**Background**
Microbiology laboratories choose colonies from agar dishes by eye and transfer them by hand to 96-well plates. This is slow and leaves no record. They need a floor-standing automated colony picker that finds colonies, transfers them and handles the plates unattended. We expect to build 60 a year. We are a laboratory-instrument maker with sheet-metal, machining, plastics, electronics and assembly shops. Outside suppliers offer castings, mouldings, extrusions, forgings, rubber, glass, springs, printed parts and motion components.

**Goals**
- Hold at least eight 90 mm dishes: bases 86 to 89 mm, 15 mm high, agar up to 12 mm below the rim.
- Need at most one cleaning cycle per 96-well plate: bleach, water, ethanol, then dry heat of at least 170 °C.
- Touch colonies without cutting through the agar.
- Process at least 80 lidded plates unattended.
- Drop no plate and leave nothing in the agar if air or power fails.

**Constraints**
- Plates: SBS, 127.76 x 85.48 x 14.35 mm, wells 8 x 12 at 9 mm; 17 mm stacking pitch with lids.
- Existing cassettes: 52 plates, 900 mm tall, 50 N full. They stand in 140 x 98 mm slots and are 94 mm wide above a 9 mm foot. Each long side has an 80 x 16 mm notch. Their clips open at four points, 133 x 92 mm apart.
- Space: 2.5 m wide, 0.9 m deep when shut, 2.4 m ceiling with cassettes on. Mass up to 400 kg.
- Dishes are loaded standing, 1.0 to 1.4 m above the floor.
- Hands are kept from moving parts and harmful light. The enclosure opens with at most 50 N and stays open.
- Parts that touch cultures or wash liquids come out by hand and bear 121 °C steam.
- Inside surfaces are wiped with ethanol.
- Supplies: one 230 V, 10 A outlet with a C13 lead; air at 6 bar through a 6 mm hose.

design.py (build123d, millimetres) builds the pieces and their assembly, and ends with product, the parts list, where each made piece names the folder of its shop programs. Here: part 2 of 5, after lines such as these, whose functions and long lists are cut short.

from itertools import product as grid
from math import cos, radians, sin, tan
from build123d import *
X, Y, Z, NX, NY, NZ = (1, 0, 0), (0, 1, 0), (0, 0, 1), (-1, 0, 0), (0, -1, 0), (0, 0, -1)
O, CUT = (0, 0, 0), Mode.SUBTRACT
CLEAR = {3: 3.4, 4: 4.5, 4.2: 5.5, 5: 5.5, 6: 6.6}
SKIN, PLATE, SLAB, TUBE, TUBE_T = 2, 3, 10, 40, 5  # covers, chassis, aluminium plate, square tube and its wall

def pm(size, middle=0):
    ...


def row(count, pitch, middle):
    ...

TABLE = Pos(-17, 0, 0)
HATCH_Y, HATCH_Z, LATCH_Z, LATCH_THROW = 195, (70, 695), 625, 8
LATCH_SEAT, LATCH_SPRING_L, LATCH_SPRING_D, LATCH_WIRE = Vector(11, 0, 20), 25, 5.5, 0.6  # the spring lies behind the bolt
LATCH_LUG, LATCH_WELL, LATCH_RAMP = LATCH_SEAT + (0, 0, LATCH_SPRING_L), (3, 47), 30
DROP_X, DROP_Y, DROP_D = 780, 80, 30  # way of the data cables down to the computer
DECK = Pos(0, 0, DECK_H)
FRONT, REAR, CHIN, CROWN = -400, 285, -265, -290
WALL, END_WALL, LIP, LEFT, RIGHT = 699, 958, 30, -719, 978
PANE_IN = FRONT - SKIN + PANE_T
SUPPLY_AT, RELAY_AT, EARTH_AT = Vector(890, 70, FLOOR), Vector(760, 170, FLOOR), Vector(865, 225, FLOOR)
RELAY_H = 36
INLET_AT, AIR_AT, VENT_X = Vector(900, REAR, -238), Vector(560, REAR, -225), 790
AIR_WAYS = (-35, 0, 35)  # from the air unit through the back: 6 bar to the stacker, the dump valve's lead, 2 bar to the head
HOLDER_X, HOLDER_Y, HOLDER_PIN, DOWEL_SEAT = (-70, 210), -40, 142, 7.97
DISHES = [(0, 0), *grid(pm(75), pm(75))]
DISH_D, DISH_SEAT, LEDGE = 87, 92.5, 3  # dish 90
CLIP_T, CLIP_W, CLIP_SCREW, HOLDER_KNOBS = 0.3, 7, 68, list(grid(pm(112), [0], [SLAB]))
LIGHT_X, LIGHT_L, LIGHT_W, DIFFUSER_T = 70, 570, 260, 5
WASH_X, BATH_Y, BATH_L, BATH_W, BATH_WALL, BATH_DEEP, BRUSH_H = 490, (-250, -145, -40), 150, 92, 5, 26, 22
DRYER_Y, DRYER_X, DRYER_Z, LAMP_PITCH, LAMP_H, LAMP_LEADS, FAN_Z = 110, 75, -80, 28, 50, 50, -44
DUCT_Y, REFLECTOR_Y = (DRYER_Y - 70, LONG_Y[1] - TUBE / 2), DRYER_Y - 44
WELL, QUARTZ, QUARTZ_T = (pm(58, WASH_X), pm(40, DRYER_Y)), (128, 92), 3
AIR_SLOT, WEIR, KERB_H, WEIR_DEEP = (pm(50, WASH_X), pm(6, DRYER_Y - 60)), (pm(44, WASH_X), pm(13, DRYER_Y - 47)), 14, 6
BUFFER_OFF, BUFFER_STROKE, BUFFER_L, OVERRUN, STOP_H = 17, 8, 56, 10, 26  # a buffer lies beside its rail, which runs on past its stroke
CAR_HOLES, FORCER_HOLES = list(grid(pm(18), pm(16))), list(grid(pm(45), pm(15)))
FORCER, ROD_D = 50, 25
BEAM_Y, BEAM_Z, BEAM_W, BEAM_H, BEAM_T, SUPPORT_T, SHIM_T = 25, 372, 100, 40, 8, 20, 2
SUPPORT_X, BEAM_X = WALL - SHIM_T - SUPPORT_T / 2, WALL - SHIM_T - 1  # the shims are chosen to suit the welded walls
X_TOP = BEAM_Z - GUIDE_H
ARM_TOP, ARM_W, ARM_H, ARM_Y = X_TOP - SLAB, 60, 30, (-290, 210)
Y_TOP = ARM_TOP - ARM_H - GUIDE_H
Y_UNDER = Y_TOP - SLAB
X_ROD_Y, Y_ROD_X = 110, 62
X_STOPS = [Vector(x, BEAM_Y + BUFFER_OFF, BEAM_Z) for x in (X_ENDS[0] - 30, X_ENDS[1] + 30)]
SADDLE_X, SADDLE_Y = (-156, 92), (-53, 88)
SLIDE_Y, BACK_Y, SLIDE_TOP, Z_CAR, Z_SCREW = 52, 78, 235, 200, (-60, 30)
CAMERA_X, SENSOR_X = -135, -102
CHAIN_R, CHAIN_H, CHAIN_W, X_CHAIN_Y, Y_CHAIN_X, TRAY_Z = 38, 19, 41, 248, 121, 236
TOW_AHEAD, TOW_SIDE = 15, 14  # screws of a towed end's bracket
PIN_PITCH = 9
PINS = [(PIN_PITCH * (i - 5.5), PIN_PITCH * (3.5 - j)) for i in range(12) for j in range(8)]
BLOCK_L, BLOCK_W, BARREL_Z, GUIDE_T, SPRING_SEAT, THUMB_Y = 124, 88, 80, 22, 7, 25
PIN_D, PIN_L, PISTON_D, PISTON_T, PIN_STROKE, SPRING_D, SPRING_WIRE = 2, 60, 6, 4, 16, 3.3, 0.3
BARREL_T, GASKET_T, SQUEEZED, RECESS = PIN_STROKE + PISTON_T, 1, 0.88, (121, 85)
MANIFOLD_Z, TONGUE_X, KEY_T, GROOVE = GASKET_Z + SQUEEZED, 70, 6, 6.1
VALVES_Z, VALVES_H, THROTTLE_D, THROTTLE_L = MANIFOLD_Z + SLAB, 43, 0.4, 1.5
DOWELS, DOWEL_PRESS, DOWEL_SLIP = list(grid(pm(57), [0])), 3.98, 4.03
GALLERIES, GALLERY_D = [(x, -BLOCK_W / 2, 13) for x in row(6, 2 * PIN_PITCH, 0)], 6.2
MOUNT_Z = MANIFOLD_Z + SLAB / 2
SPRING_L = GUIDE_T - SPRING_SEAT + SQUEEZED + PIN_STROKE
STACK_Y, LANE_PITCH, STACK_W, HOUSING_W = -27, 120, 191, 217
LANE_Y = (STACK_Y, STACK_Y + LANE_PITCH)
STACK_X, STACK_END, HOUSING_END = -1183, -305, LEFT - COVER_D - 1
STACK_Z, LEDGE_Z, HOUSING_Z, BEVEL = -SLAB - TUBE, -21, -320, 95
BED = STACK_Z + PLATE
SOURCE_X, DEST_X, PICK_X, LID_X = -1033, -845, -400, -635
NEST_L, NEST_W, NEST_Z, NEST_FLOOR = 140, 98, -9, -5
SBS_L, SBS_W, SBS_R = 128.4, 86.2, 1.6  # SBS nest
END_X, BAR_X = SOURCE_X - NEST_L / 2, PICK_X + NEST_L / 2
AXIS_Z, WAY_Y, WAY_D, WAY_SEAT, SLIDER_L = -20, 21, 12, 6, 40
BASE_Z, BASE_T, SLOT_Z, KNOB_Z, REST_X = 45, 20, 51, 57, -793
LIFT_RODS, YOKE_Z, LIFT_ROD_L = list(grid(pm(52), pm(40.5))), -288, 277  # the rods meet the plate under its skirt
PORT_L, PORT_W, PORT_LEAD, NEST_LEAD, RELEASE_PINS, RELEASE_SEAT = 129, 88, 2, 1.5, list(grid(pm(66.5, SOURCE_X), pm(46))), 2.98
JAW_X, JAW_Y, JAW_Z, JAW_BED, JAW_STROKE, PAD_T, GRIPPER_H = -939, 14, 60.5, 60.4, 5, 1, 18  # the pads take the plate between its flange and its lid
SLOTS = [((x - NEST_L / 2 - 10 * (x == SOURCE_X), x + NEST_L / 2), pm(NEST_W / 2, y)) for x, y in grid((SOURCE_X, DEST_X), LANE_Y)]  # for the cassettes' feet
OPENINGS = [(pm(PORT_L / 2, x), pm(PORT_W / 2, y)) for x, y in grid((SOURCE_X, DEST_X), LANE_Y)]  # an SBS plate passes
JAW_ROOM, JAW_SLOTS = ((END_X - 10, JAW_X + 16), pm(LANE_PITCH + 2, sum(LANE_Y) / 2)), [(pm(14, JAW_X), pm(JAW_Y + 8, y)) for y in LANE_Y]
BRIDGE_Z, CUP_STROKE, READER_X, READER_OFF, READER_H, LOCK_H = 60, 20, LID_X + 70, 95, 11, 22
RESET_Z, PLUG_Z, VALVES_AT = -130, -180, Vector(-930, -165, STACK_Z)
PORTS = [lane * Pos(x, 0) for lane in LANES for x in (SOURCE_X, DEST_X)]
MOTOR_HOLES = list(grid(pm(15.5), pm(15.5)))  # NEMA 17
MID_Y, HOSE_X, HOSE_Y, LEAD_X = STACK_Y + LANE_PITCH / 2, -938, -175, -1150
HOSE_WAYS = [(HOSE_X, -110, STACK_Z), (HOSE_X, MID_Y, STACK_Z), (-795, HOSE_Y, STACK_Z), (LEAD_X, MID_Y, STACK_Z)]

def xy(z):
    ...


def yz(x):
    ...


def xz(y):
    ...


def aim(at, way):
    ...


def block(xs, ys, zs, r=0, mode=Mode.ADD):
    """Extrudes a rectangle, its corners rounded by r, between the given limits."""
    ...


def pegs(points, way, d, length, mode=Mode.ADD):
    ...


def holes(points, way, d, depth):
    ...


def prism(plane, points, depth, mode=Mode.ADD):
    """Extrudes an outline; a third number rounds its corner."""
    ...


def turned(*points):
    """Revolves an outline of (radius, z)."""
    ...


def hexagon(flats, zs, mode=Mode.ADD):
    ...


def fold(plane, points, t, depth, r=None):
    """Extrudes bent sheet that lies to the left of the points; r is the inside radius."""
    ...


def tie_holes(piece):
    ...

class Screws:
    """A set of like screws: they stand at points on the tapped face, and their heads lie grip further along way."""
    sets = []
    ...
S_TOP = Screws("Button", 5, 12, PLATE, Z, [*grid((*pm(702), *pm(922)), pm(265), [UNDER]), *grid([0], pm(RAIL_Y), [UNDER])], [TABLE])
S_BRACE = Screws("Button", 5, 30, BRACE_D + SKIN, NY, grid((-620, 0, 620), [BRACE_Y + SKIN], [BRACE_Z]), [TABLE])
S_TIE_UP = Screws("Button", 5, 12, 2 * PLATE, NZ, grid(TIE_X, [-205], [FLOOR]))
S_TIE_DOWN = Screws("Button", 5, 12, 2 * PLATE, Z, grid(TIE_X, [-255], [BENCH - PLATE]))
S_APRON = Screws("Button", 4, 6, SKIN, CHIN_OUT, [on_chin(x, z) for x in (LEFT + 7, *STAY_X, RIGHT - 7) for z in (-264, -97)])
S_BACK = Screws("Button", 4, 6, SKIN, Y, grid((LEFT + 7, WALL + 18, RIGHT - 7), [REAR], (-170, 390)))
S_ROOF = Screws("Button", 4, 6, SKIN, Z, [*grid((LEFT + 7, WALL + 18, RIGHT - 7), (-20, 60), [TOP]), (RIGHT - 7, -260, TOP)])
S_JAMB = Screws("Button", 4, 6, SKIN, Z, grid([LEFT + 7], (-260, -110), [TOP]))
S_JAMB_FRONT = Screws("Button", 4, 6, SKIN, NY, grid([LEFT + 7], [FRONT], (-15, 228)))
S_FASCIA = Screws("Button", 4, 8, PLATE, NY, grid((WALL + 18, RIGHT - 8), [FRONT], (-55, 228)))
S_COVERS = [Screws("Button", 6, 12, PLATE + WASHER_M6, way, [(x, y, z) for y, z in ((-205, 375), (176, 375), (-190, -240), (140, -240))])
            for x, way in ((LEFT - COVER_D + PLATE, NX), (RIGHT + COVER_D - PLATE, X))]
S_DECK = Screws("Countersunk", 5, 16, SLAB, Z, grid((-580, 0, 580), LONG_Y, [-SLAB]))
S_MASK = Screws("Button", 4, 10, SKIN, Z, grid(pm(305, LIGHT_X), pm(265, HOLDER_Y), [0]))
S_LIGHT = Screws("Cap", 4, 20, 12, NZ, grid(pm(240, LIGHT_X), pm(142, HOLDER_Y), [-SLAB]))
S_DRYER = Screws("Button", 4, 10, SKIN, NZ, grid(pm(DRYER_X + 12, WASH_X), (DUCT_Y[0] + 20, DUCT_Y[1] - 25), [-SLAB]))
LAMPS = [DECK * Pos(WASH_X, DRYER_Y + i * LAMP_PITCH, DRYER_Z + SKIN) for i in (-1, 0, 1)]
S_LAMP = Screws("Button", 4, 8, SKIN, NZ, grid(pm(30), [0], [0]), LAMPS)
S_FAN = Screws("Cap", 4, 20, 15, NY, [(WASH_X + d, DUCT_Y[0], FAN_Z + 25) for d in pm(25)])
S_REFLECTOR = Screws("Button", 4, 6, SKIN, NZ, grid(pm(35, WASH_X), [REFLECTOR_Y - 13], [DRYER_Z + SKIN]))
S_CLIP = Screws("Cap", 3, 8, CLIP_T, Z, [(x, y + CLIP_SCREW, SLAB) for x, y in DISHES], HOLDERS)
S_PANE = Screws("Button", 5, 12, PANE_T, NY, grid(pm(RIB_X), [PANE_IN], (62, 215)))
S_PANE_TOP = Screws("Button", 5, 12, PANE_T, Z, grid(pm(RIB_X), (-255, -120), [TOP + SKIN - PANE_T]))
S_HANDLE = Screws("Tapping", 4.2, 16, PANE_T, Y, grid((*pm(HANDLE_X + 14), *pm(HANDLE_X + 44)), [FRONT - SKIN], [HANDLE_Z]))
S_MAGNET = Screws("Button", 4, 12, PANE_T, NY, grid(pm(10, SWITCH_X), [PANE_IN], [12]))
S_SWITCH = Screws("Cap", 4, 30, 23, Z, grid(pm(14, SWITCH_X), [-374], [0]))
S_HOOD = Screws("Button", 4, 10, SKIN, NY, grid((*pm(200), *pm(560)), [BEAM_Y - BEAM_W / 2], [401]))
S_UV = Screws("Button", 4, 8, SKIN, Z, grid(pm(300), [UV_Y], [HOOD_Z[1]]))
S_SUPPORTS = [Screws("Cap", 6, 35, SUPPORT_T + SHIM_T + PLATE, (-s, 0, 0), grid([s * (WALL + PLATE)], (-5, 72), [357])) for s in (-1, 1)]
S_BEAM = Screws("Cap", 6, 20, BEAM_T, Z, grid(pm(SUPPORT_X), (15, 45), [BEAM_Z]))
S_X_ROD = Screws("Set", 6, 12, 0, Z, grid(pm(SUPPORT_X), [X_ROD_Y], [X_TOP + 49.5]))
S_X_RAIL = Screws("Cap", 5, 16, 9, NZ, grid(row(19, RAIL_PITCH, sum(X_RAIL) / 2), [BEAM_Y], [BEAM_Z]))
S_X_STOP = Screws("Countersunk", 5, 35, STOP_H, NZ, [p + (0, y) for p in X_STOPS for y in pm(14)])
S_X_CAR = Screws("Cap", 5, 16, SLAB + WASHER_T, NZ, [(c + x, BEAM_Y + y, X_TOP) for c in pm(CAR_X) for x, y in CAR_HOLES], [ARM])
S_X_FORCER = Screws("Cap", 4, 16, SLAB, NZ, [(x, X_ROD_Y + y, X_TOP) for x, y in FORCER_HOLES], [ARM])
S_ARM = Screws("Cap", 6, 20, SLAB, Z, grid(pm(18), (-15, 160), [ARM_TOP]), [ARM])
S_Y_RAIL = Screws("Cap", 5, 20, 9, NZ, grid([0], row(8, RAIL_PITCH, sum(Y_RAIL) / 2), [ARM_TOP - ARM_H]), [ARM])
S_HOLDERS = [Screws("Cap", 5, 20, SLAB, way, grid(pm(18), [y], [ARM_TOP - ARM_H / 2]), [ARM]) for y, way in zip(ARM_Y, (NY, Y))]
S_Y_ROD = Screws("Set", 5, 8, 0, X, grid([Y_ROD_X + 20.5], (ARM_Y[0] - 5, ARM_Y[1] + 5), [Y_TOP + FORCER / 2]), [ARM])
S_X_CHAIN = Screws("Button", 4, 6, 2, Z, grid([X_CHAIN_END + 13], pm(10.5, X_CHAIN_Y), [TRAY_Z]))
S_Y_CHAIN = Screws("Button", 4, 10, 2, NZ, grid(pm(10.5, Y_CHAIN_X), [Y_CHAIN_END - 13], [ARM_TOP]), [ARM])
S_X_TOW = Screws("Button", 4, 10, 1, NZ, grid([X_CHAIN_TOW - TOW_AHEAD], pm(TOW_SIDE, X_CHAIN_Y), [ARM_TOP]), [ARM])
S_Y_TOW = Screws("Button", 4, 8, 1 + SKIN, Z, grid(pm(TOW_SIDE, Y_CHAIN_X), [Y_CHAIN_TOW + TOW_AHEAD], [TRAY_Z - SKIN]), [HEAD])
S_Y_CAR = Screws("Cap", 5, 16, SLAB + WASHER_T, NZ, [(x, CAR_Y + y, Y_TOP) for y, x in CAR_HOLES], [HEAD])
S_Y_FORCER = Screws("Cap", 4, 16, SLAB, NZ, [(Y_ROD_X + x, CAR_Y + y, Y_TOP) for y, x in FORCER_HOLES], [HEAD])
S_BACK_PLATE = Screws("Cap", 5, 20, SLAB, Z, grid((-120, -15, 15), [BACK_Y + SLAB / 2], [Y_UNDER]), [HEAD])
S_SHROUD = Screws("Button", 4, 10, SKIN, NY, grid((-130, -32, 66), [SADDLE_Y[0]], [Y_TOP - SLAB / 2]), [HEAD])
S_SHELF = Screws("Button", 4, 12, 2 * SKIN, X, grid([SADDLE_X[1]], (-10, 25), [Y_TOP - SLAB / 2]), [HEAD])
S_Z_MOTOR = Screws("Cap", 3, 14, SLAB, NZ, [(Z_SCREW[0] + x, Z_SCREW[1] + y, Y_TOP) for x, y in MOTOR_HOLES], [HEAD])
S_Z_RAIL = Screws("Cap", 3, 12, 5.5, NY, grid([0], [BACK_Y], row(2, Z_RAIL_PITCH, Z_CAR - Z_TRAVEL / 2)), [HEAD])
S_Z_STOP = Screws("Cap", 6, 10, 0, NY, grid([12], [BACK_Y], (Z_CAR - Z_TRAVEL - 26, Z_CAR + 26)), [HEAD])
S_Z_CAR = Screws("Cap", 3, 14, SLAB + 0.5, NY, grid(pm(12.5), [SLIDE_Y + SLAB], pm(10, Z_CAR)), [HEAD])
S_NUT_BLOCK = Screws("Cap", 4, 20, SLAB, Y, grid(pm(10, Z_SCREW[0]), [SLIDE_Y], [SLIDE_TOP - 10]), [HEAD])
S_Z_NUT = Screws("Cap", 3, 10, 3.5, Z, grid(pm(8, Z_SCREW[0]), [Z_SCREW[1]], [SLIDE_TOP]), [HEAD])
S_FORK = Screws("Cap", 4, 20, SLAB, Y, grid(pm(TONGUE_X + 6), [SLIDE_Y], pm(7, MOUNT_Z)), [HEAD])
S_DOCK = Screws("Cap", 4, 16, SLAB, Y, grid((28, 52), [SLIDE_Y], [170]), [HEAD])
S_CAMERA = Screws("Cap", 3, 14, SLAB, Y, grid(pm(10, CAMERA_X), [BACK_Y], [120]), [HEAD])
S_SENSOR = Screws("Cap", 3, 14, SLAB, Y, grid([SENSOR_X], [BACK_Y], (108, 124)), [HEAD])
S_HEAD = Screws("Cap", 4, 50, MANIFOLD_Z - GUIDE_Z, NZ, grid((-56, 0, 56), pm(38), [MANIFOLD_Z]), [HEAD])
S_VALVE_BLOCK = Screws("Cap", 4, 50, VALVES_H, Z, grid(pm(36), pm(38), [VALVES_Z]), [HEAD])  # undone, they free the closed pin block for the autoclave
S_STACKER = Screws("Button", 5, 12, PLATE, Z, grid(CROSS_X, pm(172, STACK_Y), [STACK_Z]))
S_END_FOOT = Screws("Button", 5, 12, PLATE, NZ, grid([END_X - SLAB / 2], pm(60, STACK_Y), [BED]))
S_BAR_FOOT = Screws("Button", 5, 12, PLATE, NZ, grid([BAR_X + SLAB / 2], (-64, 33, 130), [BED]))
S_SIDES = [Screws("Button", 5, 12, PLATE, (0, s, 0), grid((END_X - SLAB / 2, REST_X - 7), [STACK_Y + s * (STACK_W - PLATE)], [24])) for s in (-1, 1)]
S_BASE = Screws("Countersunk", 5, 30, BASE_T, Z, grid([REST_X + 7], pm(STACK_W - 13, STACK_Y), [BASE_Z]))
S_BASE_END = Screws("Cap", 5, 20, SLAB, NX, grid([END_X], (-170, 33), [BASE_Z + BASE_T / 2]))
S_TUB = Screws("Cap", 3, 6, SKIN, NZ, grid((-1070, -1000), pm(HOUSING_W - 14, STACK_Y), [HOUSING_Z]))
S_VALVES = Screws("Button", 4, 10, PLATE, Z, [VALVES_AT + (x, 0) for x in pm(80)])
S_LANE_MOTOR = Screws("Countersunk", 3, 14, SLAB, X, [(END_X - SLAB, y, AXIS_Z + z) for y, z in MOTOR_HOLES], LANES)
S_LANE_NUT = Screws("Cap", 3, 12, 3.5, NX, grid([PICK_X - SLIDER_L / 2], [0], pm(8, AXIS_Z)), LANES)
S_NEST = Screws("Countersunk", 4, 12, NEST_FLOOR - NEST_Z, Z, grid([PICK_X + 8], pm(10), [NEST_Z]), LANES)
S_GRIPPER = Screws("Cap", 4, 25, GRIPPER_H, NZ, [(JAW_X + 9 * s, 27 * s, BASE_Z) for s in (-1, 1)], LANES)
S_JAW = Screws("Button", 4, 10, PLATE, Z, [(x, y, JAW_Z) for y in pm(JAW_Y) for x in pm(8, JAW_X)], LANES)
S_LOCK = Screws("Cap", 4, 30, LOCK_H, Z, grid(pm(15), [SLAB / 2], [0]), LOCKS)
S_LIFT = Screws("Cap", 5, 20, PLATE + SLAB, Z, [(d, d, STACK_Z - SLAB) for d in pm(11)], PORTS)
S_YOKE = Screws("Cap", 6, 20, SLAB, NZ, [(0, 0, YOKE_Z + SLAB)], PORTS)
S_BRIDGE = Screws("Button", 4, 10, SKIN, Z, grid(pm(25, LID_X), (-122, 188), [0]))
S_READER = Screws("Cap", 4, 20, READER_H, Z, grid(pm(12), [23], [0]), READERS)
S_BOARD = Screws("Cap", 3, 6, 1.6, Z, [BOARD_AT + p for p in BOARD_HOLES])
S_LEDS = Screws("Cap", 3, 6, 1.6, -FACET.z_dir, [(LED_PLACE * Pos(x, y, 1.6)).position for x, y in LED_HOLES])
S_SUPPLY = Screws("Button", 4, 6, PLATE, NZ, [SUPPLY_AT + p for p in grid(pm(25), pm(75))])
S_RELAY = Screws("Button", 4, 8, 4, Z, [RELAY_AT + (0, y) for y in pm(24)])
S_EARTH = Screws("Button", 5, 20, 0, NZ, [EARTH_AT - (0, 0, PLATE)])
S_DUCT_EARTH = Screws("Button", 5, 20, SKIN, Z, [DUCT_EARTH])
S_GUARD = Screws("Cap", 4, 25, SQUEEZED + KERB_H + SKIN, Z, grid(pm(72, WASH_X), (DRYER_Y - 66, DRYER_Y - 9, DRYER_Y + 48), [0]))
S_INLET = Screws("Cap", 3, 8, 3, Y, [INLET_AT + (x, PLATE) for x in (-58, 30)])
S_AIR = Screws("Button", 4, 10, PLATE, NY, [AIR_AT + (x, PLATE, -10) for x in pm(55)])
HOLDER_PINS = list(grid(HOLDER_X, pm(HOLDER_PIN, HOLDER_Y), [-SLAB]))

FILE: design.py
def make_deck():
    with BuildPart() as deck:
        edge, step, end = 1 - WALL, 25 - WALL, BAR_X + 18
        outer, inner = pm(STACK_W + 2, STACK_Y), (LANE_Y[0] - 55, LANE_Y[1] + 55)
        prism(xy(-SLAB), [(edge, PANE_IN + 3), (-edge, PANE_IN + 3), (-edge, REAR - 2), (edge, REAR - 2), (edge, outer[1] + 4), (step + 4, outer[1] + 4, 6), (step + 4, inner[1]),
                          (end, inner[1], 6), (end, inner[0], 6), (step + 4, inner[0]), (step + 4, outer[0] - 4, 6), (edge, outer[0] - 4)], SLAB)
        block(pm(LIGHT_L / 2 + 0.5, LIGHT_X), pm(LIGHT_W / 2 + 0.5, HOLDER_Y), (-DIFFUSER_T, 0), 6, CUT)
        block(pm(LIGHT_L / 2 - 10, LIGHT_X), pm(LIGHT_W / 2 - 10, HOLDER_Y), (-SLAB, 0), 6, CUT)
        for y in BATH_Y:
            block(pm(BATH_L / 2 + 0.5, WASH_X), pm(BATH_W / 2 + 0.5, y), (-SLAB, 0), 10, CUT)
        block(pm(QUARTZ[0] / 2 + 0.5, WASH_X), pm(QUARTZ[1] / 2 + 0.5, DRYER_Y), (-QUARTZ_T, 0), 6, CUT)
        for opening in (WELL, AIR_SLOT):
            block(*opening, (-SLAB, 0), 5.5, CUT)
        holes(HOLDER_PINS, Z, DOWEL_SEAT, SLAB)
        holes([(LID_X, HOSE_Y, 0)], NZ, 20, SLAB)  # hoses of the lid lifters
        holes(S_READER.feet(), NZ, 4, SLAB)
        S_DECK.clear()
        for fixing in (S_MASK, S_LIGHT, S_DRYER, S_GUARD, S_SWITCH, S_BRIDGE):
            holes(fixing.points, -fixing.way, fixing.d, SLAB)
    return deck.part


def make_diffuser():
    with BuildPart() as diffuser:
        block(pm(LIGHT_L / 2), pm(LIGHT_W / 2), (-DIFFUSER_T, 0), 6)
    return diffuser.part


def make_light_mask():
    with BuildPart() as mask:
        block(pm(324, LIGHT_X), pm(284, HOLDER_Y), (0, SKIN), 6)
        for x in HOLDER_X:
            block(pm(120, x), pm(120, HOLDER_Y), (0, SKIN), 10, CUT)
        holes(HOLDER_PINS, Z, 9, 20)
        S_MASK.clear()
    return mask.part


def make_dish_holder():
    with BuildPart() as holder:
        block(pm(130), pm(HOLDER_PIN + 13), (0, SLAB), 10)
        for x, y in DISHES:
            with BuildSketch(Plane((x, y, LEDGE))):
                with Locations((0, 2)):
                    Circle(DISH_SEAT / 2)
                with PolarLocations(DISH_D / 2, 2, 225, 180):  # a vee, into which the clip pushes the dish
                    Rectangle(5, 40, align=(Align.MIN, Align.CENTER), mode=CUT)
            extrude(amount=SLAB, mode=CUT)
        holes(DISHES, Z, 78, SLAB)
        holes(grid([0], pm(HOLDER_PIN)), Z, 8.3, SLAB)
        holes(HOLDER_KNOBS, NZ, 4, SLAB)
        holes(S_CLIP.points, NZ, 3, SLAB)
    return holder.part


def make_dish_clip():  # its slope leads the dish in
    with BuildPart() as clip:
        nose = DISH_D / 2
        fold(yz(-CLIP_W / 2), [(nose + 1.5, -5.5), (nose - 0.1, -2), (nose + 7, 9), (nose + 17, 0), (CLIP_SCREW + 5, 0)], CLIP_T, CLIP_W, 4 * CLIP_T)
        holes([(0, CLIP_SCREW)], Z, 3.2, CLIP_T)
    return clip.part


def make_wash_bath():
    with BuildPart() as bath:
        block(pm(BATH_L / 2), pm(BATH_W / 2), (-BATH_DEEP - 4, 0), 12)
        block(pm(BATH_L / 2 + 6), pm(BATH_W / 2 + 5), (0, 8), 14)
        block(pm(BATH_L / 2 - BATH_WALL), pm(BATH_W / 2 - BATH_WALL), (-BATH_DEEP, 8), 9, CUT)
    return bath.part


def make_dryer_duct():  # a closed lamp box under the deck: the fan blows in at its front and out through the back
    with BuildPart() as duct:
        (front, back), half = DUCT_Y, [(DRYER_X + 22, -SLAB - SKIN), (DRYER_X, -SLAB - SKIN), (DRYER_X, DRYER_Z)]
        fold(xz(back - 1), [(WASH_X - x, z) for x, z in half] + [(WASH_X + x, z) for x, z in half[::-1]], SKIN, back - 1 - front)
        block(pm(DRYER_X, WASH_X), (front, front + 6), (DRYER_Z, DRYER_Z + 6), mode=CUT)  # corner reliefs
        fold(yz(WASH_X - DRYER_X + 6), [(front, DRYER_Z + 7), (front, DRYER_Z), (front + 7, DRYER_Z)], SKIN, 2 * DRYER_X - 12)
        block(pm(DRYER_X - SKIN - 0.5, WASH_X), (front, front + SKIN), (DRYER_Z + 6, -SLAB - 0.5))
        holes([(WASH_X, front, FAN_Z + 2)], Y, 52, SKIN)
        holes([(WASH_X, DRYER_Y + LAMP_PITCH / 2, DRYER_Z)], Z, 4, SKIN)  # thermal cut-out
        for fixing in (S_DRYER, S_DUCT_EARTH, S_REFLECTOR):
            fixing.clear()
        S_FAN.tap()
        for lamp in LAMPS:
            S_LAMP.clear(DECK.position - lamp.position)
            holes([lamp.position - DECK.position + (LAMP_LEADS, 0)], NZ, 16, SKIN)
    return duct.part


def make_dryer_reflector():  # shades the fan and the wall toward the baths
    with BuildPart() as reflector:
        floor = DRYER_Z + SKIN
        fold(yz(WASH_X - 50), [(REFLECTOR_Y - 20, floor), (REFLECTOR_Y, floor), (REFLECTOR_Y, -SLAB - 6)], SKIN, 100)
        S_REFLECTOR.tap()
    return reflector.part


def make_exhaust_chute():  # carries the duct on under the rear bearer
    with BuildPart() as chute:
        left, right = pm(DRYER_X, WASH_X)
        fold(xz(REAR - 1), [(left, STACK_Z), (left, DRYER_Z), (right, DRYER_Z), (right, STACK_Z)], SKIN, TUBE - 1)
    return chute.part


def make_dryer_window():  # seals the lamps from the wet side
    with BuildPart() as window:
        block(pm(QUARTZ[0] / 2), pm(QUARTZ[1] / 2), (0, QUARTZ_T), 6)
    return window.part


def dryer_plate(thickness, *openings):
    block(pm(80, WASH_X), (DRYER_Y - 74, DRYER_Y + 56), (0, thickness), 6)
    for opening in openings:
        block(*opening, (0, thickness), 5.5, CUT)
    S_GUARD.clear()


def make_dryer_gasket():  # lies over the joint of window and deck
    with BuildPart() as part:
        dryer_plate(GASKET_T, WELL, AIR_SLOT)
    return part.part


def make_dryer_kerb():  # keeps spills out; cooling air rises through its covered slot and crosses a weir to the pins
    with BuildPart() as kerb:
        dryer_plate(KERB_H, WELL, AIR_SLOT)
        block(*WEIR, (KERB_H - WEIR_DEEP, KERB_H), mode=CUT)
    return kerb.part


def make_dryer_guard():  # the pins pass, a finger doesn't reach the window; bright, and cooled by the air and the kerb
    with BuildPart() as guard:
        dryer_plate(SKIN)
        for x in row(12, PIN_PITCH, WASH_X):
            block(pm(2.5, x), pm(4 * PIN_PITCH, DRYER_Y), (0, SKIN), mode=CUT)
    return guard.part


# ---------------------------------------------------------------- gantry
def make_beam():
    with BuildPart() as beam:
        block(pm(BEAM_X), pm(BEAM_W / 2), (0, BEAM_H))
        block(pm(WALL), pm(BEAM_W / 2 - BEAM_T), (BEAM_T, BEAM_H - BEAM_T), mode=CUT)
        holes([(p.X, p.Y - BEAM_Y, BEAM_H) for p in S_BEAM.points], NZ, 11, BEAM_T)  # the screws and their key pass
        S_BEAM.clear((0, BEAM_Y, BEAM_Z))
        for fixing in (S_X_RAIL, S_X_STOP, S_HOOD):
            fixing.tap((0, BEAM_Y, BEAM_Z))
    return beam.part


def make_beam_support():
    with BuildPart() as support:
        top, origin = S_X_ROD.points[0].Z, (SUPPORT_X, 0)
        prism(yz(-SUPPORT_T / 2), [(-20, X_TOP), (135, X_TOP), (135, top), (82, top), (82, BEAM_Z, 6), (-20, BEAM_Z)], SUPPORT_T)
        holes([(-SUPPORT_T / 2, X_ROD_Y, X_TOP + FORCER / 2)], X, ROD_D + 0.05, SUPPORT_T)
        S_SUPPORTS[1].clear(origin)
        S_BEAM.tap(origin)
        S_X_ROD.tap(origin)
    return support.part


def make_buffer_block():
    with BuildPart() as part:
        block(pm(10), pm(22), (-STOP_H, 0))
        holes([(-10, 0, -BUFFER_OFF)], X, 10, 20)
        S_X_STOP.clear(X_STOPS[0])
    return part.part


def make_x_saddle():
    with BuildPart() as saddle:
        corners = [(-100, -30), (150, -30), (150, 270), (104, 270), (104, 175), (-100, 175)]
        prism(xy(ARM_TOP), [(*p, 6) for p in corners], SLAB)
        for fixing in (S_X_CAR, S_X_FORCER, S_ARM):
            fixing.clear()
        holes(S_Y_CHAIN.points + S_X_TOW.points, Z, 4, SLAB)
        tie_holes("X saddle")
    return saddle.part


def make_y_arm():
    with BuildPart() as arm:
        block(pm(ARM_W / 2), ARM_Y, (ARM_TOP - ARM_H, ARM_TOP))
        for fixing in (S_ARM, S_Y_RAIL, *S_HOLDERS):
            fixing.tap()
    return arm.part


def make_rod_holder():
    with BuildPart() as holder:
        right = S_Y_ROD.points[0].X
        low = Y_TOP + 5
        prism(xz(0), [(-30, ARM_TOP - 1), (-30, low, 6), (right, low, 6), (right, ARM_TOP - 1, 6)], SLAB)
        holes([(-BUFFER_OFF, 0, ARM_TOP - ARM_H - BUFFER_OFF)], NY, 10, SLAB)
        holes([(Y_ROD_X, 0, Y_TOP + FORCER / 2)], NY, ROD_D + 0.05, SLAB)
        S_HOLDERS[0].clear((0, ARM_Y[0]))
        S_Y_ROD.tap((0, ARM_Y[0]))
    return holder.part


def make_y_saddle():
    with BuildPart() as saddle:
        block(SADDLE_X, SADDLE_Y, (Y_UNDER, Y_TOP), 4)
        holes([(*Z_SCREW, Y_UNDER)], Z, 22.1, SLAB)
        holes([(-120, -20, Y_UNDER)], Z, DROP_D, SLAB)  # cable way
        for fixing in (S_Y_CAR, S_Y_FORCER, S_BACK_PLATE, S_Z_MOTOR):
            fixing.clear()
        S_SHROUD.tap()
        S_SHELF.tap()
        tie_holes("Y saddle")
    return saddle.part


def make_back_plate():
    with BuildPart() as plate:
        block((SADDLE_X[0] + 2, 30), (BACK_Y, BACK_Y + SLAB), (100, Y_UNDER))
        S_BACK_PLATE.tap()
        for fixing in (S_Z_RAIL, S_Z_STOP):
            holes(fixing.points, Y, fixing.d, SLAB)
        S_CAMERA.clear()
        S_SENSOR.clear()
        tie_holes("Back plate")
    return plate.part


def make_head_shroud():
    with BuildPart() as shroud:
        (left, right), (front, back) = SADDLE_X, SADDLE_Y
        fold(xy(120), [(right, 40), (right, front), (left, front), (left, back)], SKIN, Y_TOP + 3 - 120)
        block(pm(BLOCK_L / 2 + 4), pm(5, front), (110, 162), mode=CUT)  # the head slides out here
        S_SHROUD.clear()
        S_SHELF.clear()
    return shroud.part


def make_chain_shelf():
    with BuildPart() as shelf:
        x, z = SADDLE_X[1] + SKIN, TRAY_Z - SKIN
        fold(xz(40), [(x, Y_TOP + 3), (x, z), (Y_CHAIN_X + 22, z)], SKIN, 60)
        S_SHELF.clear()
        S_Y_TOW.clear()
        tie_holes("Chain shelf")
    return shelf.part


def make_z_slide():
    with BuildPart() as slide:
        block(pm(TONGUE_X + 13), (SLIDE_Y, SLIDE_Y + SLAB), (88, SLIDE_TOP))
        for fixing in (S_Z_CAR, S_NUT_BLOCK, S_FORK, S_DOCK):
            fixing.clear()
    return slide.part


def make_nut_block():
    with BuildPart() as part:
        block(pm(18, Z_SCREW[0]), (Z_SCREW[1] - 14, SLIDE_Y), (SLIDE_TOP - 20, SLIDE_TOP))
        holes([(*Z_SCREW, SLIDE_TOP)], NZ, 10.4, 20)
        S_NUT_BLOCK.tap()
        S_Z_NUT.tap()
    return part.part


def head_rail(tongue):
    with BuildPart() as rail:
        mouth, high, low = -BLOCK_W / 2, SLAB / 2 + 0.05, SLAB / 2 - tongue - 0.05
        block((-6, 12), (mouth, SLIDE_Y), pm(12))
        prism(yz(-6), [(mouth, low - 2), (mouth + 8, low), (SLIDE_Y, low), (SLIDE_Y, high), (mouth + 8, high), (mouth, high + 2)], GROOVE, CUT)
        if tongue == SLAB:
            holes([(0, THUMB_Y, 0)], X, 6, 12)  # thumbscrew
        S_FORK.tap((TONGUE_X, 0, MOUNT_Z))
    return rail.part


def make_head_rail():
    return head_rail(SLAB)


def make_keyed_rail():  # takes the thin tongue only, so the head goes in one way
    return head_rail(KEY_T)


# ---------------------------------------------------------------- head
def head_plate(thickness, bore, dowel):
    """A plate with a recess for a gasket: its rim sets the squeeze."""
    top = thickness + SQUEEZED
    block(pm(BLOCK_L / 2), pm(BLOCK_W / 2), (0, top), 3)
    block(pm(RECESS[0] / 2), pm(RECESS[1] / 2), (thickness, top), 5.5, CUT)
    head_holes(top, bore, dowel)


def head_holes(thickness, bore, dowel):
    holes(PINS, Z, bore, thickness)
    holes(DOWELS, Z, dowel, thickness)
    holes([(p.X, p.Y) for p in S_HEAD.points], Z, 4.2, thickness)


def make_pin_guide():
    with BuildPart() as guide:
        head_plate(GUIDE_T, PIN_D + 0.1, DOWEL_PRESS)
        holes([(x, y, SPRING_SEAT) for x, y in PINS], Z, SPRING_D + 0.3, GUIDE_T)
        holes(GALLERIES, Y, GALLERY_D, BLOCK_W)  # each vents two rows of spring pockets sideways, away from the samples
    return guide.part


def make_cylinder_block():
    with BuildPart() as barrels:
        head_plate(BARREL_T, PISTON_D, DOWEL_SLIP)
    return barrels.part


def gasket(bore):
    with BuildPart() as part:
        block(pm(RECESS[0] / 2 - 0.3), pm(RECESS[1] / 2 - 0.3), (0, GASKET_T), 5.2)
        head_holes(GASKET_T, bore, 4.1)
        with GridLocations(PIN_PITCH, PIN_PITCH, 11, 7):
            Hole(1.75)  # room for the squeezed rubber, so that the bores stay open
    return part.part


def make_head_gasket():
    return gasket(3)


def make_seat_gasket():  # a fired piston lands on it, which shuts off the air that leaks past
    return gasket(SPRING_D + 0.4)


def make_manifold():
    with BuildPart() as manifold:
        block(pm(TONGUE_X), pm(BLOCK_W / 2), (0, SLAB), 3)
        block((-TONGUE_X, -BLOCK_L / 2), pm(BLOCK_W / 2), (KEY_T, SLAB), mode=CUT)  # the thin tongue
        holes([(x, y, THROTTLE_L) for x, y in PINS], Z, 2.5, SLAB)
        holes(PINS, Z, THROTTLE_D, THROTTLE_L)  # at 2 bar a pin moves at 1.3 m/s at most
        holes([(p.X, p.Y) for p in S_HEAD.points + S_VALVE_BLOCK.points], Z, 4, SLAB)
    return manifold.part


PIN_OUTLINE = [(0, -PIN_L), (0.5, -PIN_L), (PIN_D / 2, 4 - PIN_L), (PIN_D / 2, -PISTON_T), (PISTON_D / 2 - 0.02, -PISTON_T), (PISTON_D / 2 - 0.02, 0), (0, 0)]


def make_picking_pin():
    with BuildPart() as pin:  # its head is the piston
        turned(*PIN_OUTLINE)
    return pin.part


def sleeve(outer, inner, length):
    with BuildPart() as part:
        pegs([O], Z, outer, length)
        if inner:
            holes([O], Z, inner, length)
    return part.part


def make_pin_spring():
    return sleeve(SPRING_D, SPRING_D - 2 * SPRING_WIRE, SPRING_L)


# ---------------------------------------------------------------- stacker
def make_stacker_frame():
    with BuildPart() as frame:
        front, back = pm(STACK_W, STACK_Y)
        fold(yz(STACK_X + 1), [(front, 54), (front, STACK_Z), (back, STACK_Z), (back, 54)], PLATE, STACK_END - STACK_X - 1)
        side = [(STACK_X, STACK_Z), (STACK_X, 2), (END_X - 13, 24), (END_X - 13, 54), (-964, 54), (-964, 32), (24 - WALL, 32),
                (24 - WALL, -SLAB - 2), (STACK_END, -SLAB - 2), (STACK_END, STACK_Z)]
        prism(xz(back), side, 2 * STACK_W, Mode.INTERSECT)
        for port in PORTS:
            at = port.position - DECK.position
            holes([at + (x, y, STACK_Z) for x, y in LIFT_RODS], Z, 9, PLATE)
            S_LIFT.clear(-at)
        holes(HOSE_WAYS, Z, DROP_D, PLATE)
        tie_holes("Stacker frame")
        for fixing in (S_STACKER, S_END_FOOT, S_BAR_FOOT, S_VALVES, *S_SIDES):
            fixing.clear()
    return frame.part


def cheek(side):
    with BuildPart() as part:
        inner, outer = STACK_Y + side * STACK_W, STACK_Y + side * HOUSING_W
        fold(yz(STACK_X + 0.5), [(inner, HOUSING_Z), (outer, HOUSING_Z), (outer, LEDGE_Z), (inner, LEDGE_Z)][::side], SKIN, HOUSING_END - STACK_X - 0.5)
        x, z = STACK_X + BEVEL + 1, HOUSING_Z + 5
        prism(xz(STACK_Y + HOUSING_W), [(STACK_X, HOUSING_Z + BEVEL + 1), (STACK_X, HOUSING_Z), (x, HOUSING_Z), (x, z), (x - 5, z)], 2 * HOUSING_W, CUT)
        S_TUB.tap()
    return part.part


def make_front_cheek():
    return cheek(-1)


def make_rear_cheek():
    return cheek(1)


def make_stacker_cover():
    with BuildPart() as cover:
        line = [(HOUSING_END, HOUSING_Z), (STACK_X + BEVEL, HOUSING_Z), (STACK_X, HOUSING_Z + BEVEL), (STACK_X, 3), (END_X - 14, 25)]
        fold(xz(STACK_Y + HOUSING_W), line, SKIN, 2 * HOUSING_W)
        for s in (-1, 1):
            block((STACK_X - 5, END_X), (STACK_Y + s * STACK_W, STACK_Y + s * HOUSING_W), (LEDGE_Z, 40), mode=CUT)
        holes(grid([STACK_X], (STACK_Y, *pm(LANE_PITCH, STACK_Y)), (RESET_Z, PLUG_Z)), NX, 16.2, SKIN)
        S_TUB.clear()
    return cover.part


def make_motor_plate():
    with BuildPart() as plate:
        (front, back), top = pm(STACK_W - PLATE, STACK_Y), BASE_Z + BASE_T
        prism(yz(END_X - SLAB), [(front, BED, 5), (back, BED, 5), (back, top, 2), (front, top, 2)], SLAB)
        for y in LANE_Y:
            holes([(END_X, y, AXIS_Z)], NX, 22.1, SLAB)
            holes(grid([END_X], pm(WAY_Y, y), [AXIS_Z]), NX, WAY_D + 0.05, WAY_SEAT)
            holes([(END_X, y, KNOB_Z)], NX, 6, SLAB)
            S_LANE_MOTOR.clear((0, -y))
        S_BASE_END.clear()
        for fixing in (S_END_FOOT, *S_SIDES):
            fixing.tap()
    return plate.part


def make_lane_end():
    with BuildPart() as bar:
        block((BAR_X, BAR_X + SLAB), (LANE_Y[0] - 46, LANE_Y[1] + 46), (BED, -2))
        for y in LANE_Y:
            holes([(BAR_X, y, AXIS_Z)], X, 10, SLAB)  # seat of the bush
            holes(grid([BAR_X], pm(WAY_Y, y), [AXIS_Z]), X, WAY_D + 0.05, WAY_SEAT)
        S_BAR_FOOT.tap()
    return bar.part


def make_cassette_base():
    with BuildPart() as base:
        top = BASE_Z + BASE_T
        block((END_X, HOUSING_END), pm(STACK_W - 4, STACK_Y), (BASE_Z, top))
        for opening in OPENINGS:
            block(*opening, (BASE_Z, top), 3.5, CUT)
        chamfer([e for port in base.faces().sort_by(Axis.Z)[0].inner_wires() for e in port.edges()], PORT_LEAD)
        for slot in SLOTS:
            block(*slot, (SLOT_Z, top), 3.5, CUT)
        block(*JAW_ROOM, (JAW_BED, top), 3.5, CUT)  # its floor carries the jaws under a stack
        for slot, y in zip(JAW_SLOTS, LANE_Y):
            block(*slot, (BASE_Z, top), 3.5, CUT)
            holes([(u, y + v, BASE_Z) for u, v in RELEASE_PINS], Z, RELEASE_SEAT, BASE_T)
        holes(S_GRIPPER.feet(), Z, 4, BASE_T)
        holes(S_LOCK.feet(), NZ, 4, BASE_T)
        S_BASE.clear()
        S_BASE_END.tap()
    return base.part


def make_lock_block():  # carries the knob that locks a destination cassette
    with BuildPart() as part:
        block(pm(21), (0, SLAB), (0, LOCK_H))
        holes([(0, 0, LOCK_H - 7)], Y, 6, SLAB)
        S_LOCK.clear()
    return part.part


def make_base_rest():
    with BuildPart() as rest:
        block(pm(15), pm(10), (16, BASE_Z))
        holes([(-7, -10, S_SIDES[0].points[0].Z)], Y, 5, 20)
        S_BASE.tap((REST_X, S_BASE.points[0].Y))
    return rest.part


def make_slider():
    with BuildPart() as slider:
        block(pm(SLIDER_L / 2), pm(32), (AXIS_Z - 13, NEST_Z))
        holes([(-SLIDER_L / 2, 0, AXIS_Z)], X, 10.4, SLIDER_L)
        holes(grid([-SLIDER_L / 2], pm(WAY_Y), [AXIS_Z]), X, WAY_D + 0.2, SLIDER_L)
        S_LANE_NUT.tap((PICK_X, 0))
        S_NEST.tap((PICK_X, 0))
    return slider.part


def make_plate_nest():
    with BuildPart() as nest:
        block(pm(NEST_L / 2), pm(NEST_W / 2), (NEST_Z, NEST_FLOOR + 4), 4)
        block(pm(SBS_L / 2), pm(SBS_W / 2), (NEST_FLOOR, 0), SBS_R, CUT)
        chamfer(nest.faces().sort_by(Axis.Z)[-1].inner_wires()[0].edges(), NEST_LEAD)
        holes([(x, y, NEST_Z) for x, y in LIFT_RODS], Z, 7.5, -NEST_Z)
        S_NEST.clear((PICK_X, 0))
    return nest.part


def lift_plate(rod_hole):
    block(pm(61), pm(49), (0, SLAB), 9)
    holes(LIFT_RODS, Z, rod_hole, SLAB)


def make_lift_guide():
    with BuildPart() as guide:
        lift_plate(6.2)
        S_LIFT.clear((0, 0, STACK_Z - SLAB))
    return guide.part


def make_lift_yoke():
    with BuildPart() as yoke:
        lift_plate(6)
        S_YOKE.clear((0, 0, YOKE_Z))
    return yoke.part


def make_lift_rod():
    with BuildPart() as rod:
        pegs([O], Z, 6, LIFT_ROD_L)
        chamfer(rod.edges().filter_by(GeomType.CIRCLE), 0.5)
    return rod.part

def make_gripper_jaw():  # reaches along the cassette and in through its open side; the lid's rim rests on it if the plate slips
    with BuildPart() as jaw:
        (near, far), (tip, heel), nose, back = pm(13, JAW_X), pm(30, SOURCE_X), PORT_W / 2 + PAD_T, LANE_PITCH / 2 - 0.5
        prism(xy(-PLATE / 2), [(near, JAW_Y - 7, 2), (far, JAW_Y - 7, 2), (far, back, 8), (tip, back, 3), (tip, nose), (heel, nose), (heel + 8, back - 7, 3), (near, back - 7, 5)], PLATE)
        S_JAW.clear((0, 0, JAW_Z + PLATE / 2))
    return jaw.part


def make_gripper_pad():
    with BuildPart() as pad:
        block(pm(30, SOURCE_X), (PORT_W / 2, PORT_W / 2 + PAD_T), pm(PLATE / 2))
    return pad.part


def make_lid_bridge():
    with BuildPart() as bridge:
        fold(yz(LID_X - 35), [(-132, 0), (-108, 0), (-108, BRIDGE_Z), (174, BRIDGE_Z), (174, 0), (198, 0)], SKIN, 70)
        holes(grid([LID_X], LANE_Y, [BRIDGE_Z]), Z, 16.2, SKIN)
        S_BRIDGE.clear()
        tie_holes("Lid bridge")
    return bridge.part


# ---------------------------------------------------------------- bought parts
def make_screw(kind, d, length):
    r = d / 2
    with BuildPart() as screw:
        if kind in ("Button", "Tapping"):
            rim, top = {6: 5.25}.get(d, 0.95 * d), d * (0.55 if kind == "Button" else 0.74)
            with BuildSketch(Plane.XZ):
                with BuildLine():
                    Polyline((0.4 * d, top), (0, top), (0, -length), (r, -length), (r, 0), (rim, 0), (rim, 0.08 * d))
                    RadiusArc((rim, 0.08 * d), (0.4 * d, top), -1.2 * d)
                make_face()
            revolve(axis=Axis.Z)
        else:
            rim, top = {3: 2.75, 4: 3.5, 5: 4.25, 6: 5}[d], d * (kind == "Cap")
            head = {"Cap": [(r, 0), (rim, 0), (rim, d)], "Countersunk": [(r, -0.62 * d), (1.12 * d, 0)], "Set": [(r, 0)]}[kind]
            turned((0, -length), (r, -length), *head, (0, top))
        hexagon(0.5 * d if kind == "Set" else 0.6 * d, (top - 0.45 * d, top), CUT)
    return screw.part


def screws(piece):
    sets = [s for s in Screws.sets if s.piece == piece]
    screw = make_screw(sets[0].kind, sets[0].d, sets[0].length)
    return [place * screw for s in sets for place in s.places]


def stepped(*steps, bore=0):
    """A round part from its steps of (diameter, z from, z to)."""
    with BuildPart() as part:
        for d, low, high in steps:
            pegs([(0, 0, low)], Z, d, high - low)
        if bore:
            Hole(bore / 2)
    return part.part


def casing(xs, ys, zs, tapped=None, through=None, r=0):
    """A box-shaped unit with its fixing holes."""
    with BuildPart() as part:
        block(xs, ys, zs, r)
        if tapped:
            tapped.tap()
        if through:
            through.clear()
    return part.part


def make_nut(d, flats, height):
    with BuildPart() as nut:
        hexagon(flats, (0, height))
        Hole(d / 2)
    return nut.part


def make_standoff(d, flats, length, stud):
    with BuildPart() as standoff:
        hexagon(flats, (0, length))
        pegs([O], NZ, d, stud)
        holes([(0, 0, length)], NZ, d, 2 * d + 1)
    return standoff.part


def make_shoulder_screw(d, length, tap, head):
    with BuildPart() as screw:
        add(stepped((tap, -9.5, 0), (d - 0.03, 0, length), (head, length, length + 4.5)))
        hexagon(d / 2, (length + 2, length + 4.5), CUT)
    return screw.part


def make_foot(base, height):
    with BuildPart() as foot:
        turned((0, 0), (base / 2, 0), (base / 2, 6), (9, 13), (6, 13), (6, height), (0, height))
    return foot.part


def make_hinge_leaf(side):
    with BuildPart() as leaf:
        block((SKIN, SKIN + 1), (side * 2.4, side * 20), (0, 540))
        for z in range(60 * (side < 0), 540, 120):
            block((0.5, SKIN), (0, side * 2.4), (z + 0.2, z + 59.8))
            block((SKIN, SKIN + 1), (side * 1, side * 3), (z + 0.2, z + 59.8))
            pegs([(0, 0, z + 0.2)], Z, 4.4, 59.6)
        pegs([O], Z, 2, 540) if side > 0 else holes([O], Z, 2.1, 540)
    return leaf.part


def make_latch_case():
    with BuildPart() as case:
        block((SKIN, SKIN + 2), pm(31), pm(55))
        block((-1.5, 16), pm(24.9), pm(55))
        block((-1.5, 0), pm(25.4), pm(55))  # barbs
        block((-1.5, 14), pm(21), (-51, 51), mode=CUT)
        block((SKIN + 0.1, 8.2), pm(23), (-10, 55), mode=CUT)
        block((8.2, 14), pm(5), (LATCH_SEAT.Z - 4, 51))  # seat and guide of the spring
        block((8.2, 14), pm(3), (LATCH_SEAT.Z, 51), mode=CUT)
    return case.part


def make_latch_bolt():
    face, heel, neck, tip = SKIN + 0.2, LATCH_THROW - 10, LATCH_THROW + 56, HATCH_Z[1] - LATCH_Z + 5
    nose = [(8, neck), (15, neck), (15, tip - 12 * tan(radians(LATCH_RAMP))), (3, tip)]  # its ramp lets the door be pushed shut
    with BuildPart() as bolt:
        prism(xz(22.8), [(face, heel), (8, heel), *nose, (face, tip)], 45.6)
        block((-1, 8), pm(20.5), (heel, 51))
        block((-1, 6), pm(17), LATCH_WELL, mode=CUT)  # finger well
        block((8, 13.8), pm(2.8), (LATCH_LUG.Z, 51))  # lug on the spring
    return bolt.part


def make_latch_spring():
    return sleeve(LATCH_SPRING_D, LATCH_SPRING_D - 2 * LATCH_WIRE, LATCH_SPRING_L)


def make_computer():
    with BuildPart() as case:
        block((0, 93), (0, 290), (0, 290), 3)
        block((30, 44), (0, 1), (145, 280), mode=CUT)
        for z in range(15, 130, 10):
            block((8, 85), (0, 1.5), (z, z + 4), mode=CUT)
        for z in range(160, 240, 20):
            block((62, 68), (0, 8), (z, z + 13), mode=CUT)
    return case.part


def make_strut(d, length, bore=0):
    """One half of a gas strut, its eye at the origin."""
    with BuildPart() as half:
        Cylinder(6, 6, rotation=(0, 90, 0))
        block(pm(3), pm(4), (0, 16))
        pegs([(0, 0, 16)], Z, d, length)
        holes([(-3, 0, 0)], X, 6.1, 6)
        if bore:
            holes([(0, 0, 22)], Z, bore, length)
    return half.part


def strut_place(x, at, toward):
    return DECK * Plane(at + (x, 0), x_dir=X, z_dir=toward - at).location


def rail_section(length, w, h, play=0, mode=Mode.ADD):
    half = [(w / 2 + play, 0), (w / 2 + play, 0.5 * h), (w / 2 - 1.5 + play, 0.65 * h), (w / 2 + play, 0.8 * h), (w / 2 + play, h + play)]
    prism(yz(-length / 2), half + [(-y, z) for y, z in half[::-1]], length, mode)


def make_rail(length, w, h, pitch, screw):
    with BuildPart() as rail:
        rail_section(length, w, h)
        with Locations((0, 0, h)), GridLocations(pitch, 0, len(screw.points), 1):
            CounterBoreHole(CLEAR[screw.d] / 2, screw.d, h - screw.grip)
    return rail.part


def make_carriage(length, wide, top, w, h, places, d):
    with BuildPart() as carriage:
        block(pm(length / 2), pm(wide / 2), (4, top))
        rail_section(length, w, h, 0.02, CUT)
        holes([(x, y, top) for x, y in places], NZ, d, 1.7 * d)
    return carriage.part


def make_forcer():
    with BuildPart() as forcer:
        block(pm(55), pm(FORCER / 2), (0, FORCER))
        holes([(-55, 0, FORCER / 2)], X, ROD_D + 4, 110)  # the gap takes the rod's sag
        holes(FORCER_HOLES, Z, 4, 8)
    return forcer.part


def make_stepper():
    with BuildPart() as motor:
        block(pm(21), pm(21), (-48, 0), 4)
        pegs([O], Z, 22, 2)
        pegs([(0, 0, -48)], NZ, 36, 4)  # encoder
        holes([(0, 0, 2)], NZ, 8.1, 12)
        holes([(0, 0, -9.9)], NZ, 20.2, 20.2)  # room of the rotor
        holes(MOTOR_HOLES, NZ, 3, 5)
    return motor.part


def make_lead_screw(length):
    return stepped((20, -30, -10), (8, -10, length - 14), (5.97, length - 14, length))


def make_lead_nut():
    with BuildPart() as nut:
        add(stepped((10.2, -11.5, 0), (21.5, 0, 3.5), bore=8))
        holes(grid(pm(8), [0]), Z, 3.4, 3.5)
    return nut.part


def make_chain(low, high):
    """A drag chain with its bend at x = 0 and runs of these lengths; the longer one is screwed down."""
    fixed = max(low, high)
    with BuildPart() as chain:
        for h, w, mode in ((CHAIN_H, CHAIN_W, Mode.ADD), (CHAIN_H - 4, 30, CUT)):
            with BuildSketch(Plane.XZ):
                Circle(CHAIN_R + h / 2)
                Circle(CHAIN_R - h / 2, mode=CUT)
                Rectangle(100, 200, align=(Align.MIN, Align.CENTER), mode=CUT)
                for run, z in ((low, -CHAIN_R), (high, CHAIN_R)):
                    with Locations((run / 2, z)):
                        Rectangle(run, h)
            extrude(amount=w / 2, both=True, mode=mode)
        with Locations(*[(x, 0, z) for run, z in ((low, -CHAIN_R), (high, CHAIN_R)) for x in range(13, int(run) - 33, 26)]):
            Box(14, 30, CHAIN_H, mode=CUT)
        holes(grid([fixed - 13], pm(10.5), [0]), NZ if fixed == low else Z, 8, CHAIN_R)
        holes(grid([fixed - 13], pm(10.5), [0]), NZ if fixed == low else Z, 4.5, 2 * CHAIN_R)
    return chain.part


def make_chain_bracket():
    with BuildPart() as bracket:
        block((-TOW_AHEAD - 6, 16), pm(CHAIN_W / 2 + 1.1), (0, 1))
        for y in pm(CHAIN_W / 2 + 0.6):
            block((0, 16), pm(0.5, y), (1, CHAIN_H - 1))
        block((-TOW_AHEAD - 6, -8), pm(9), (0, 1), mode=CUT)
        holes(grid([-TOW_AHEAD], pm(TOW_SIDE)), Z, 4.5, 1)
    return bracket.part


def make_lamp_holder(length, height, screw_x):
    with BuildPart() as holder:
        block(pm(length / 2 + 8), pm(9), (0, height + 8))
        block(pm(length / 2), pm(9), (8, height + 8), mode=CUT)
        holes(grid(pm(screw_x), [0]), Z, 4, 8)
        holes([(-length / 2 - 5, 0, height)], X, 5.1, length + 10)
    return holder.part


def make_twin_button():
    with BuildPart() as body:
        with BuildSketch():
            SlotOverall(58, 32, rotation=90)
        extrude(amount=10)
        fillet(body.faces().sort_by(Axis.Z)[-1].edges(), 3)
        pegs([O], NZ, 22, 45)
        holes(grid([0], pm(13), [4]), Z, 21.2, 6)
    return body.part


def make_stop_head():
    with BuildPart() as head:
        add(stepped((15.8, 6, 20), (38, 20, 38)))
        fillet(head.faces().sort_by(Axis.Z)[-1].edges(), 6)
    return head.part


def socketed(part, d, z):
    """A switch or cylinder body, bored from z upward for its moving part."""
    with BuildPart() as body:
        add(part)
        holes([(0, 0, z)], Z, d, 200)
    return body.part


def make_lift_cylinder(length, stroke):
    with BuildPart() as body:
        block(pm(18), pm(18), (-length, 0), 4)
        holes([(0, 0, 17 - length)], Z, 20, stroke + 10)
        holes([(0, 0, -length)], Z, 10.1, 17)
        S_LIFT.tap((0, 0, STACK_Z - SLAB))
    return body.part


def make_lift_piston(body):
    with BuildPart() as rod:
        top = STACK_Z - 2 * SLAB - YOKE_Z - body + 27
        add(stepped((10, 0, top), (19.9, top - 10, top)))
        S_YOKE.tap((0, 0, YOKE_Z + SLAB))
    return rod.part


def make_gripper_cylinder():
    with BuildPart() as body:
        add(casing(pm(19, JAW_X), pm(32), (BASE_Z - GRIPPER_H, BASE_Z), through=S_GRIPPER))
        for y in pm(JAW_Y - JAW_STROKE / 2):
            block(pm(16.05, JAW_X), pm(7 + JAW_STROKE / 2, y), (BASE_Z - 12.05, BASE_Z - 3.95), mode=CUT)
            block(pm(13.05, JAW_X), pm(7 + JAW_STROKE / 2, y), (BASE_Z - 4, BASE_Z), mode=CUT)
    return body.part


def make_gripper_piston():
    with BuildPart() as slide:
        block(pm(16), pm(7), (BASE_Z - 12, BASE_Z - 4))
        block(pm(13), pm(7), (BASE_Z - 4, JAW_Z), 3)
        holes(grid(pm(8), [0], [JAW_Z]), NZ, 4, 9)
    return slide.part


def make_lid_cylinder():
    with BuildPart() as body:
        add(stepped((16, -14, 0), (22, 0, CUP_STROKE + 10)))
        holes([(0, 0, -14)], Z, 6.1, 20)
        holes([(0, 0, -2)], Z, 10, CUP_STROKE + 4)
    return body.part


def make_camera():
    with BuildPart() as camera:
        add(casing(pm(14.5, CAMERA_X), (BACK_Y - 29, BACK_Y), (105, 147), S_CAMERA))
        pegs([(CAMERA_X, BACK_Y - 14.5, 105)], NZ, 28, 40)
    return camera.part


def make_inlet():  # with an outlet beside it for the computer
    with BuildPart() as inlet:
        block((-51.7, 23.7), (-28, PLATE), pm(13.7))
        block((-64, 36), (PLATE, PLATE + 3), pm(16))
        block((-20, 4), (-10, PLATE + 3), pm(8), mode=CUT)
        block((-48, -24), (-10, PLATE + 3), pm(8), mode=CUT)
        block((-45, -27), (-11, PLATE + 3), pm(5))
        S_INLET.clear(INLET_AT)
    return inlet.part


def make_relay():
    with BuildPart() as relay:
        block(pm(22), pm(30), (0, 4))
        block(pm(22), pm(18), (4, RELAY_H))
        S_RELAY.clear(RELAY_AT)
    return relay.part


def make_air_unit():  # on the outside of the back, where it is read, set and drained
    with BuildPart() as unit:
        block(pm(63), (PLATE, PLATE + 40), pm(18))
        pegs([(0, PLATE + 22, 0)], NZ, 30, 52)  # filter bowl
        pegs(grid((-42, 0, 42), [PLATE + 22], [0]), Z, 28, 48)  # knobs of the regulators and the shut-off
        pegs(grid(pm(42), [PLATE + 40], [0]), Y, 27, 8)  # gauges
        pegs([(63, PLATE + 22, 0)], X, 13, 18)
        holes([(81, PLATE + 22, 0)], NX, 6, 16)
        pegs(grid(AIR_WAYS, [PLATE], [0]), NY, 14, 31)
        S_AIR.tap(AIR_AT)
    return unit.part


def make_microplate():
    with BuildPart() as plate:  # SBS plate, wells 96
        block(pm(63.88), pm(42.74), (0, 2.41), 3.2)
        block(pm(61.8), pm(40.7), (2.41, 14.35), 2)
        holes([(x, y, 3.5) for x, y in PINS], Z, 6.6, 11)
    return plate.part


def make_brush():  # its back fills the bath's floor, which keeps its rows under the pins
    with BuildPart() as brush:
        block(pm(BATH_L / 2 - BATH_WALL - 0.5), pm(BATH_W / 2 - BATH_WALL - 0.5), (0, 6), 9)
        for x in row(12, PIN_PITCH, 0):
            block(pm(3, x), pm(4 * PIN_PITCH), (6, BRUSH_H))
    return brush.part


def make_reader():  # its window is level with the plate's side
    with BuildPart() as reader:
        add(casing(pm(18), (0, 30), (0, READER_H), through=S_READER))
        block(pm(12), (0, 1), (1.5, READER_H - 2.5), mode=CUT)
    return reader.part


def on(places, part, at=Pos()):
    return [place * at * part for place in places]


def spread(unit, points, way=Z):
    return [unit * (Pos(p) if way == Z else aim(p, way)) for p in points]


if __name__ == "__main__":
    ENDS = [TABLE * Rot(0, 0, 180), TABLE]
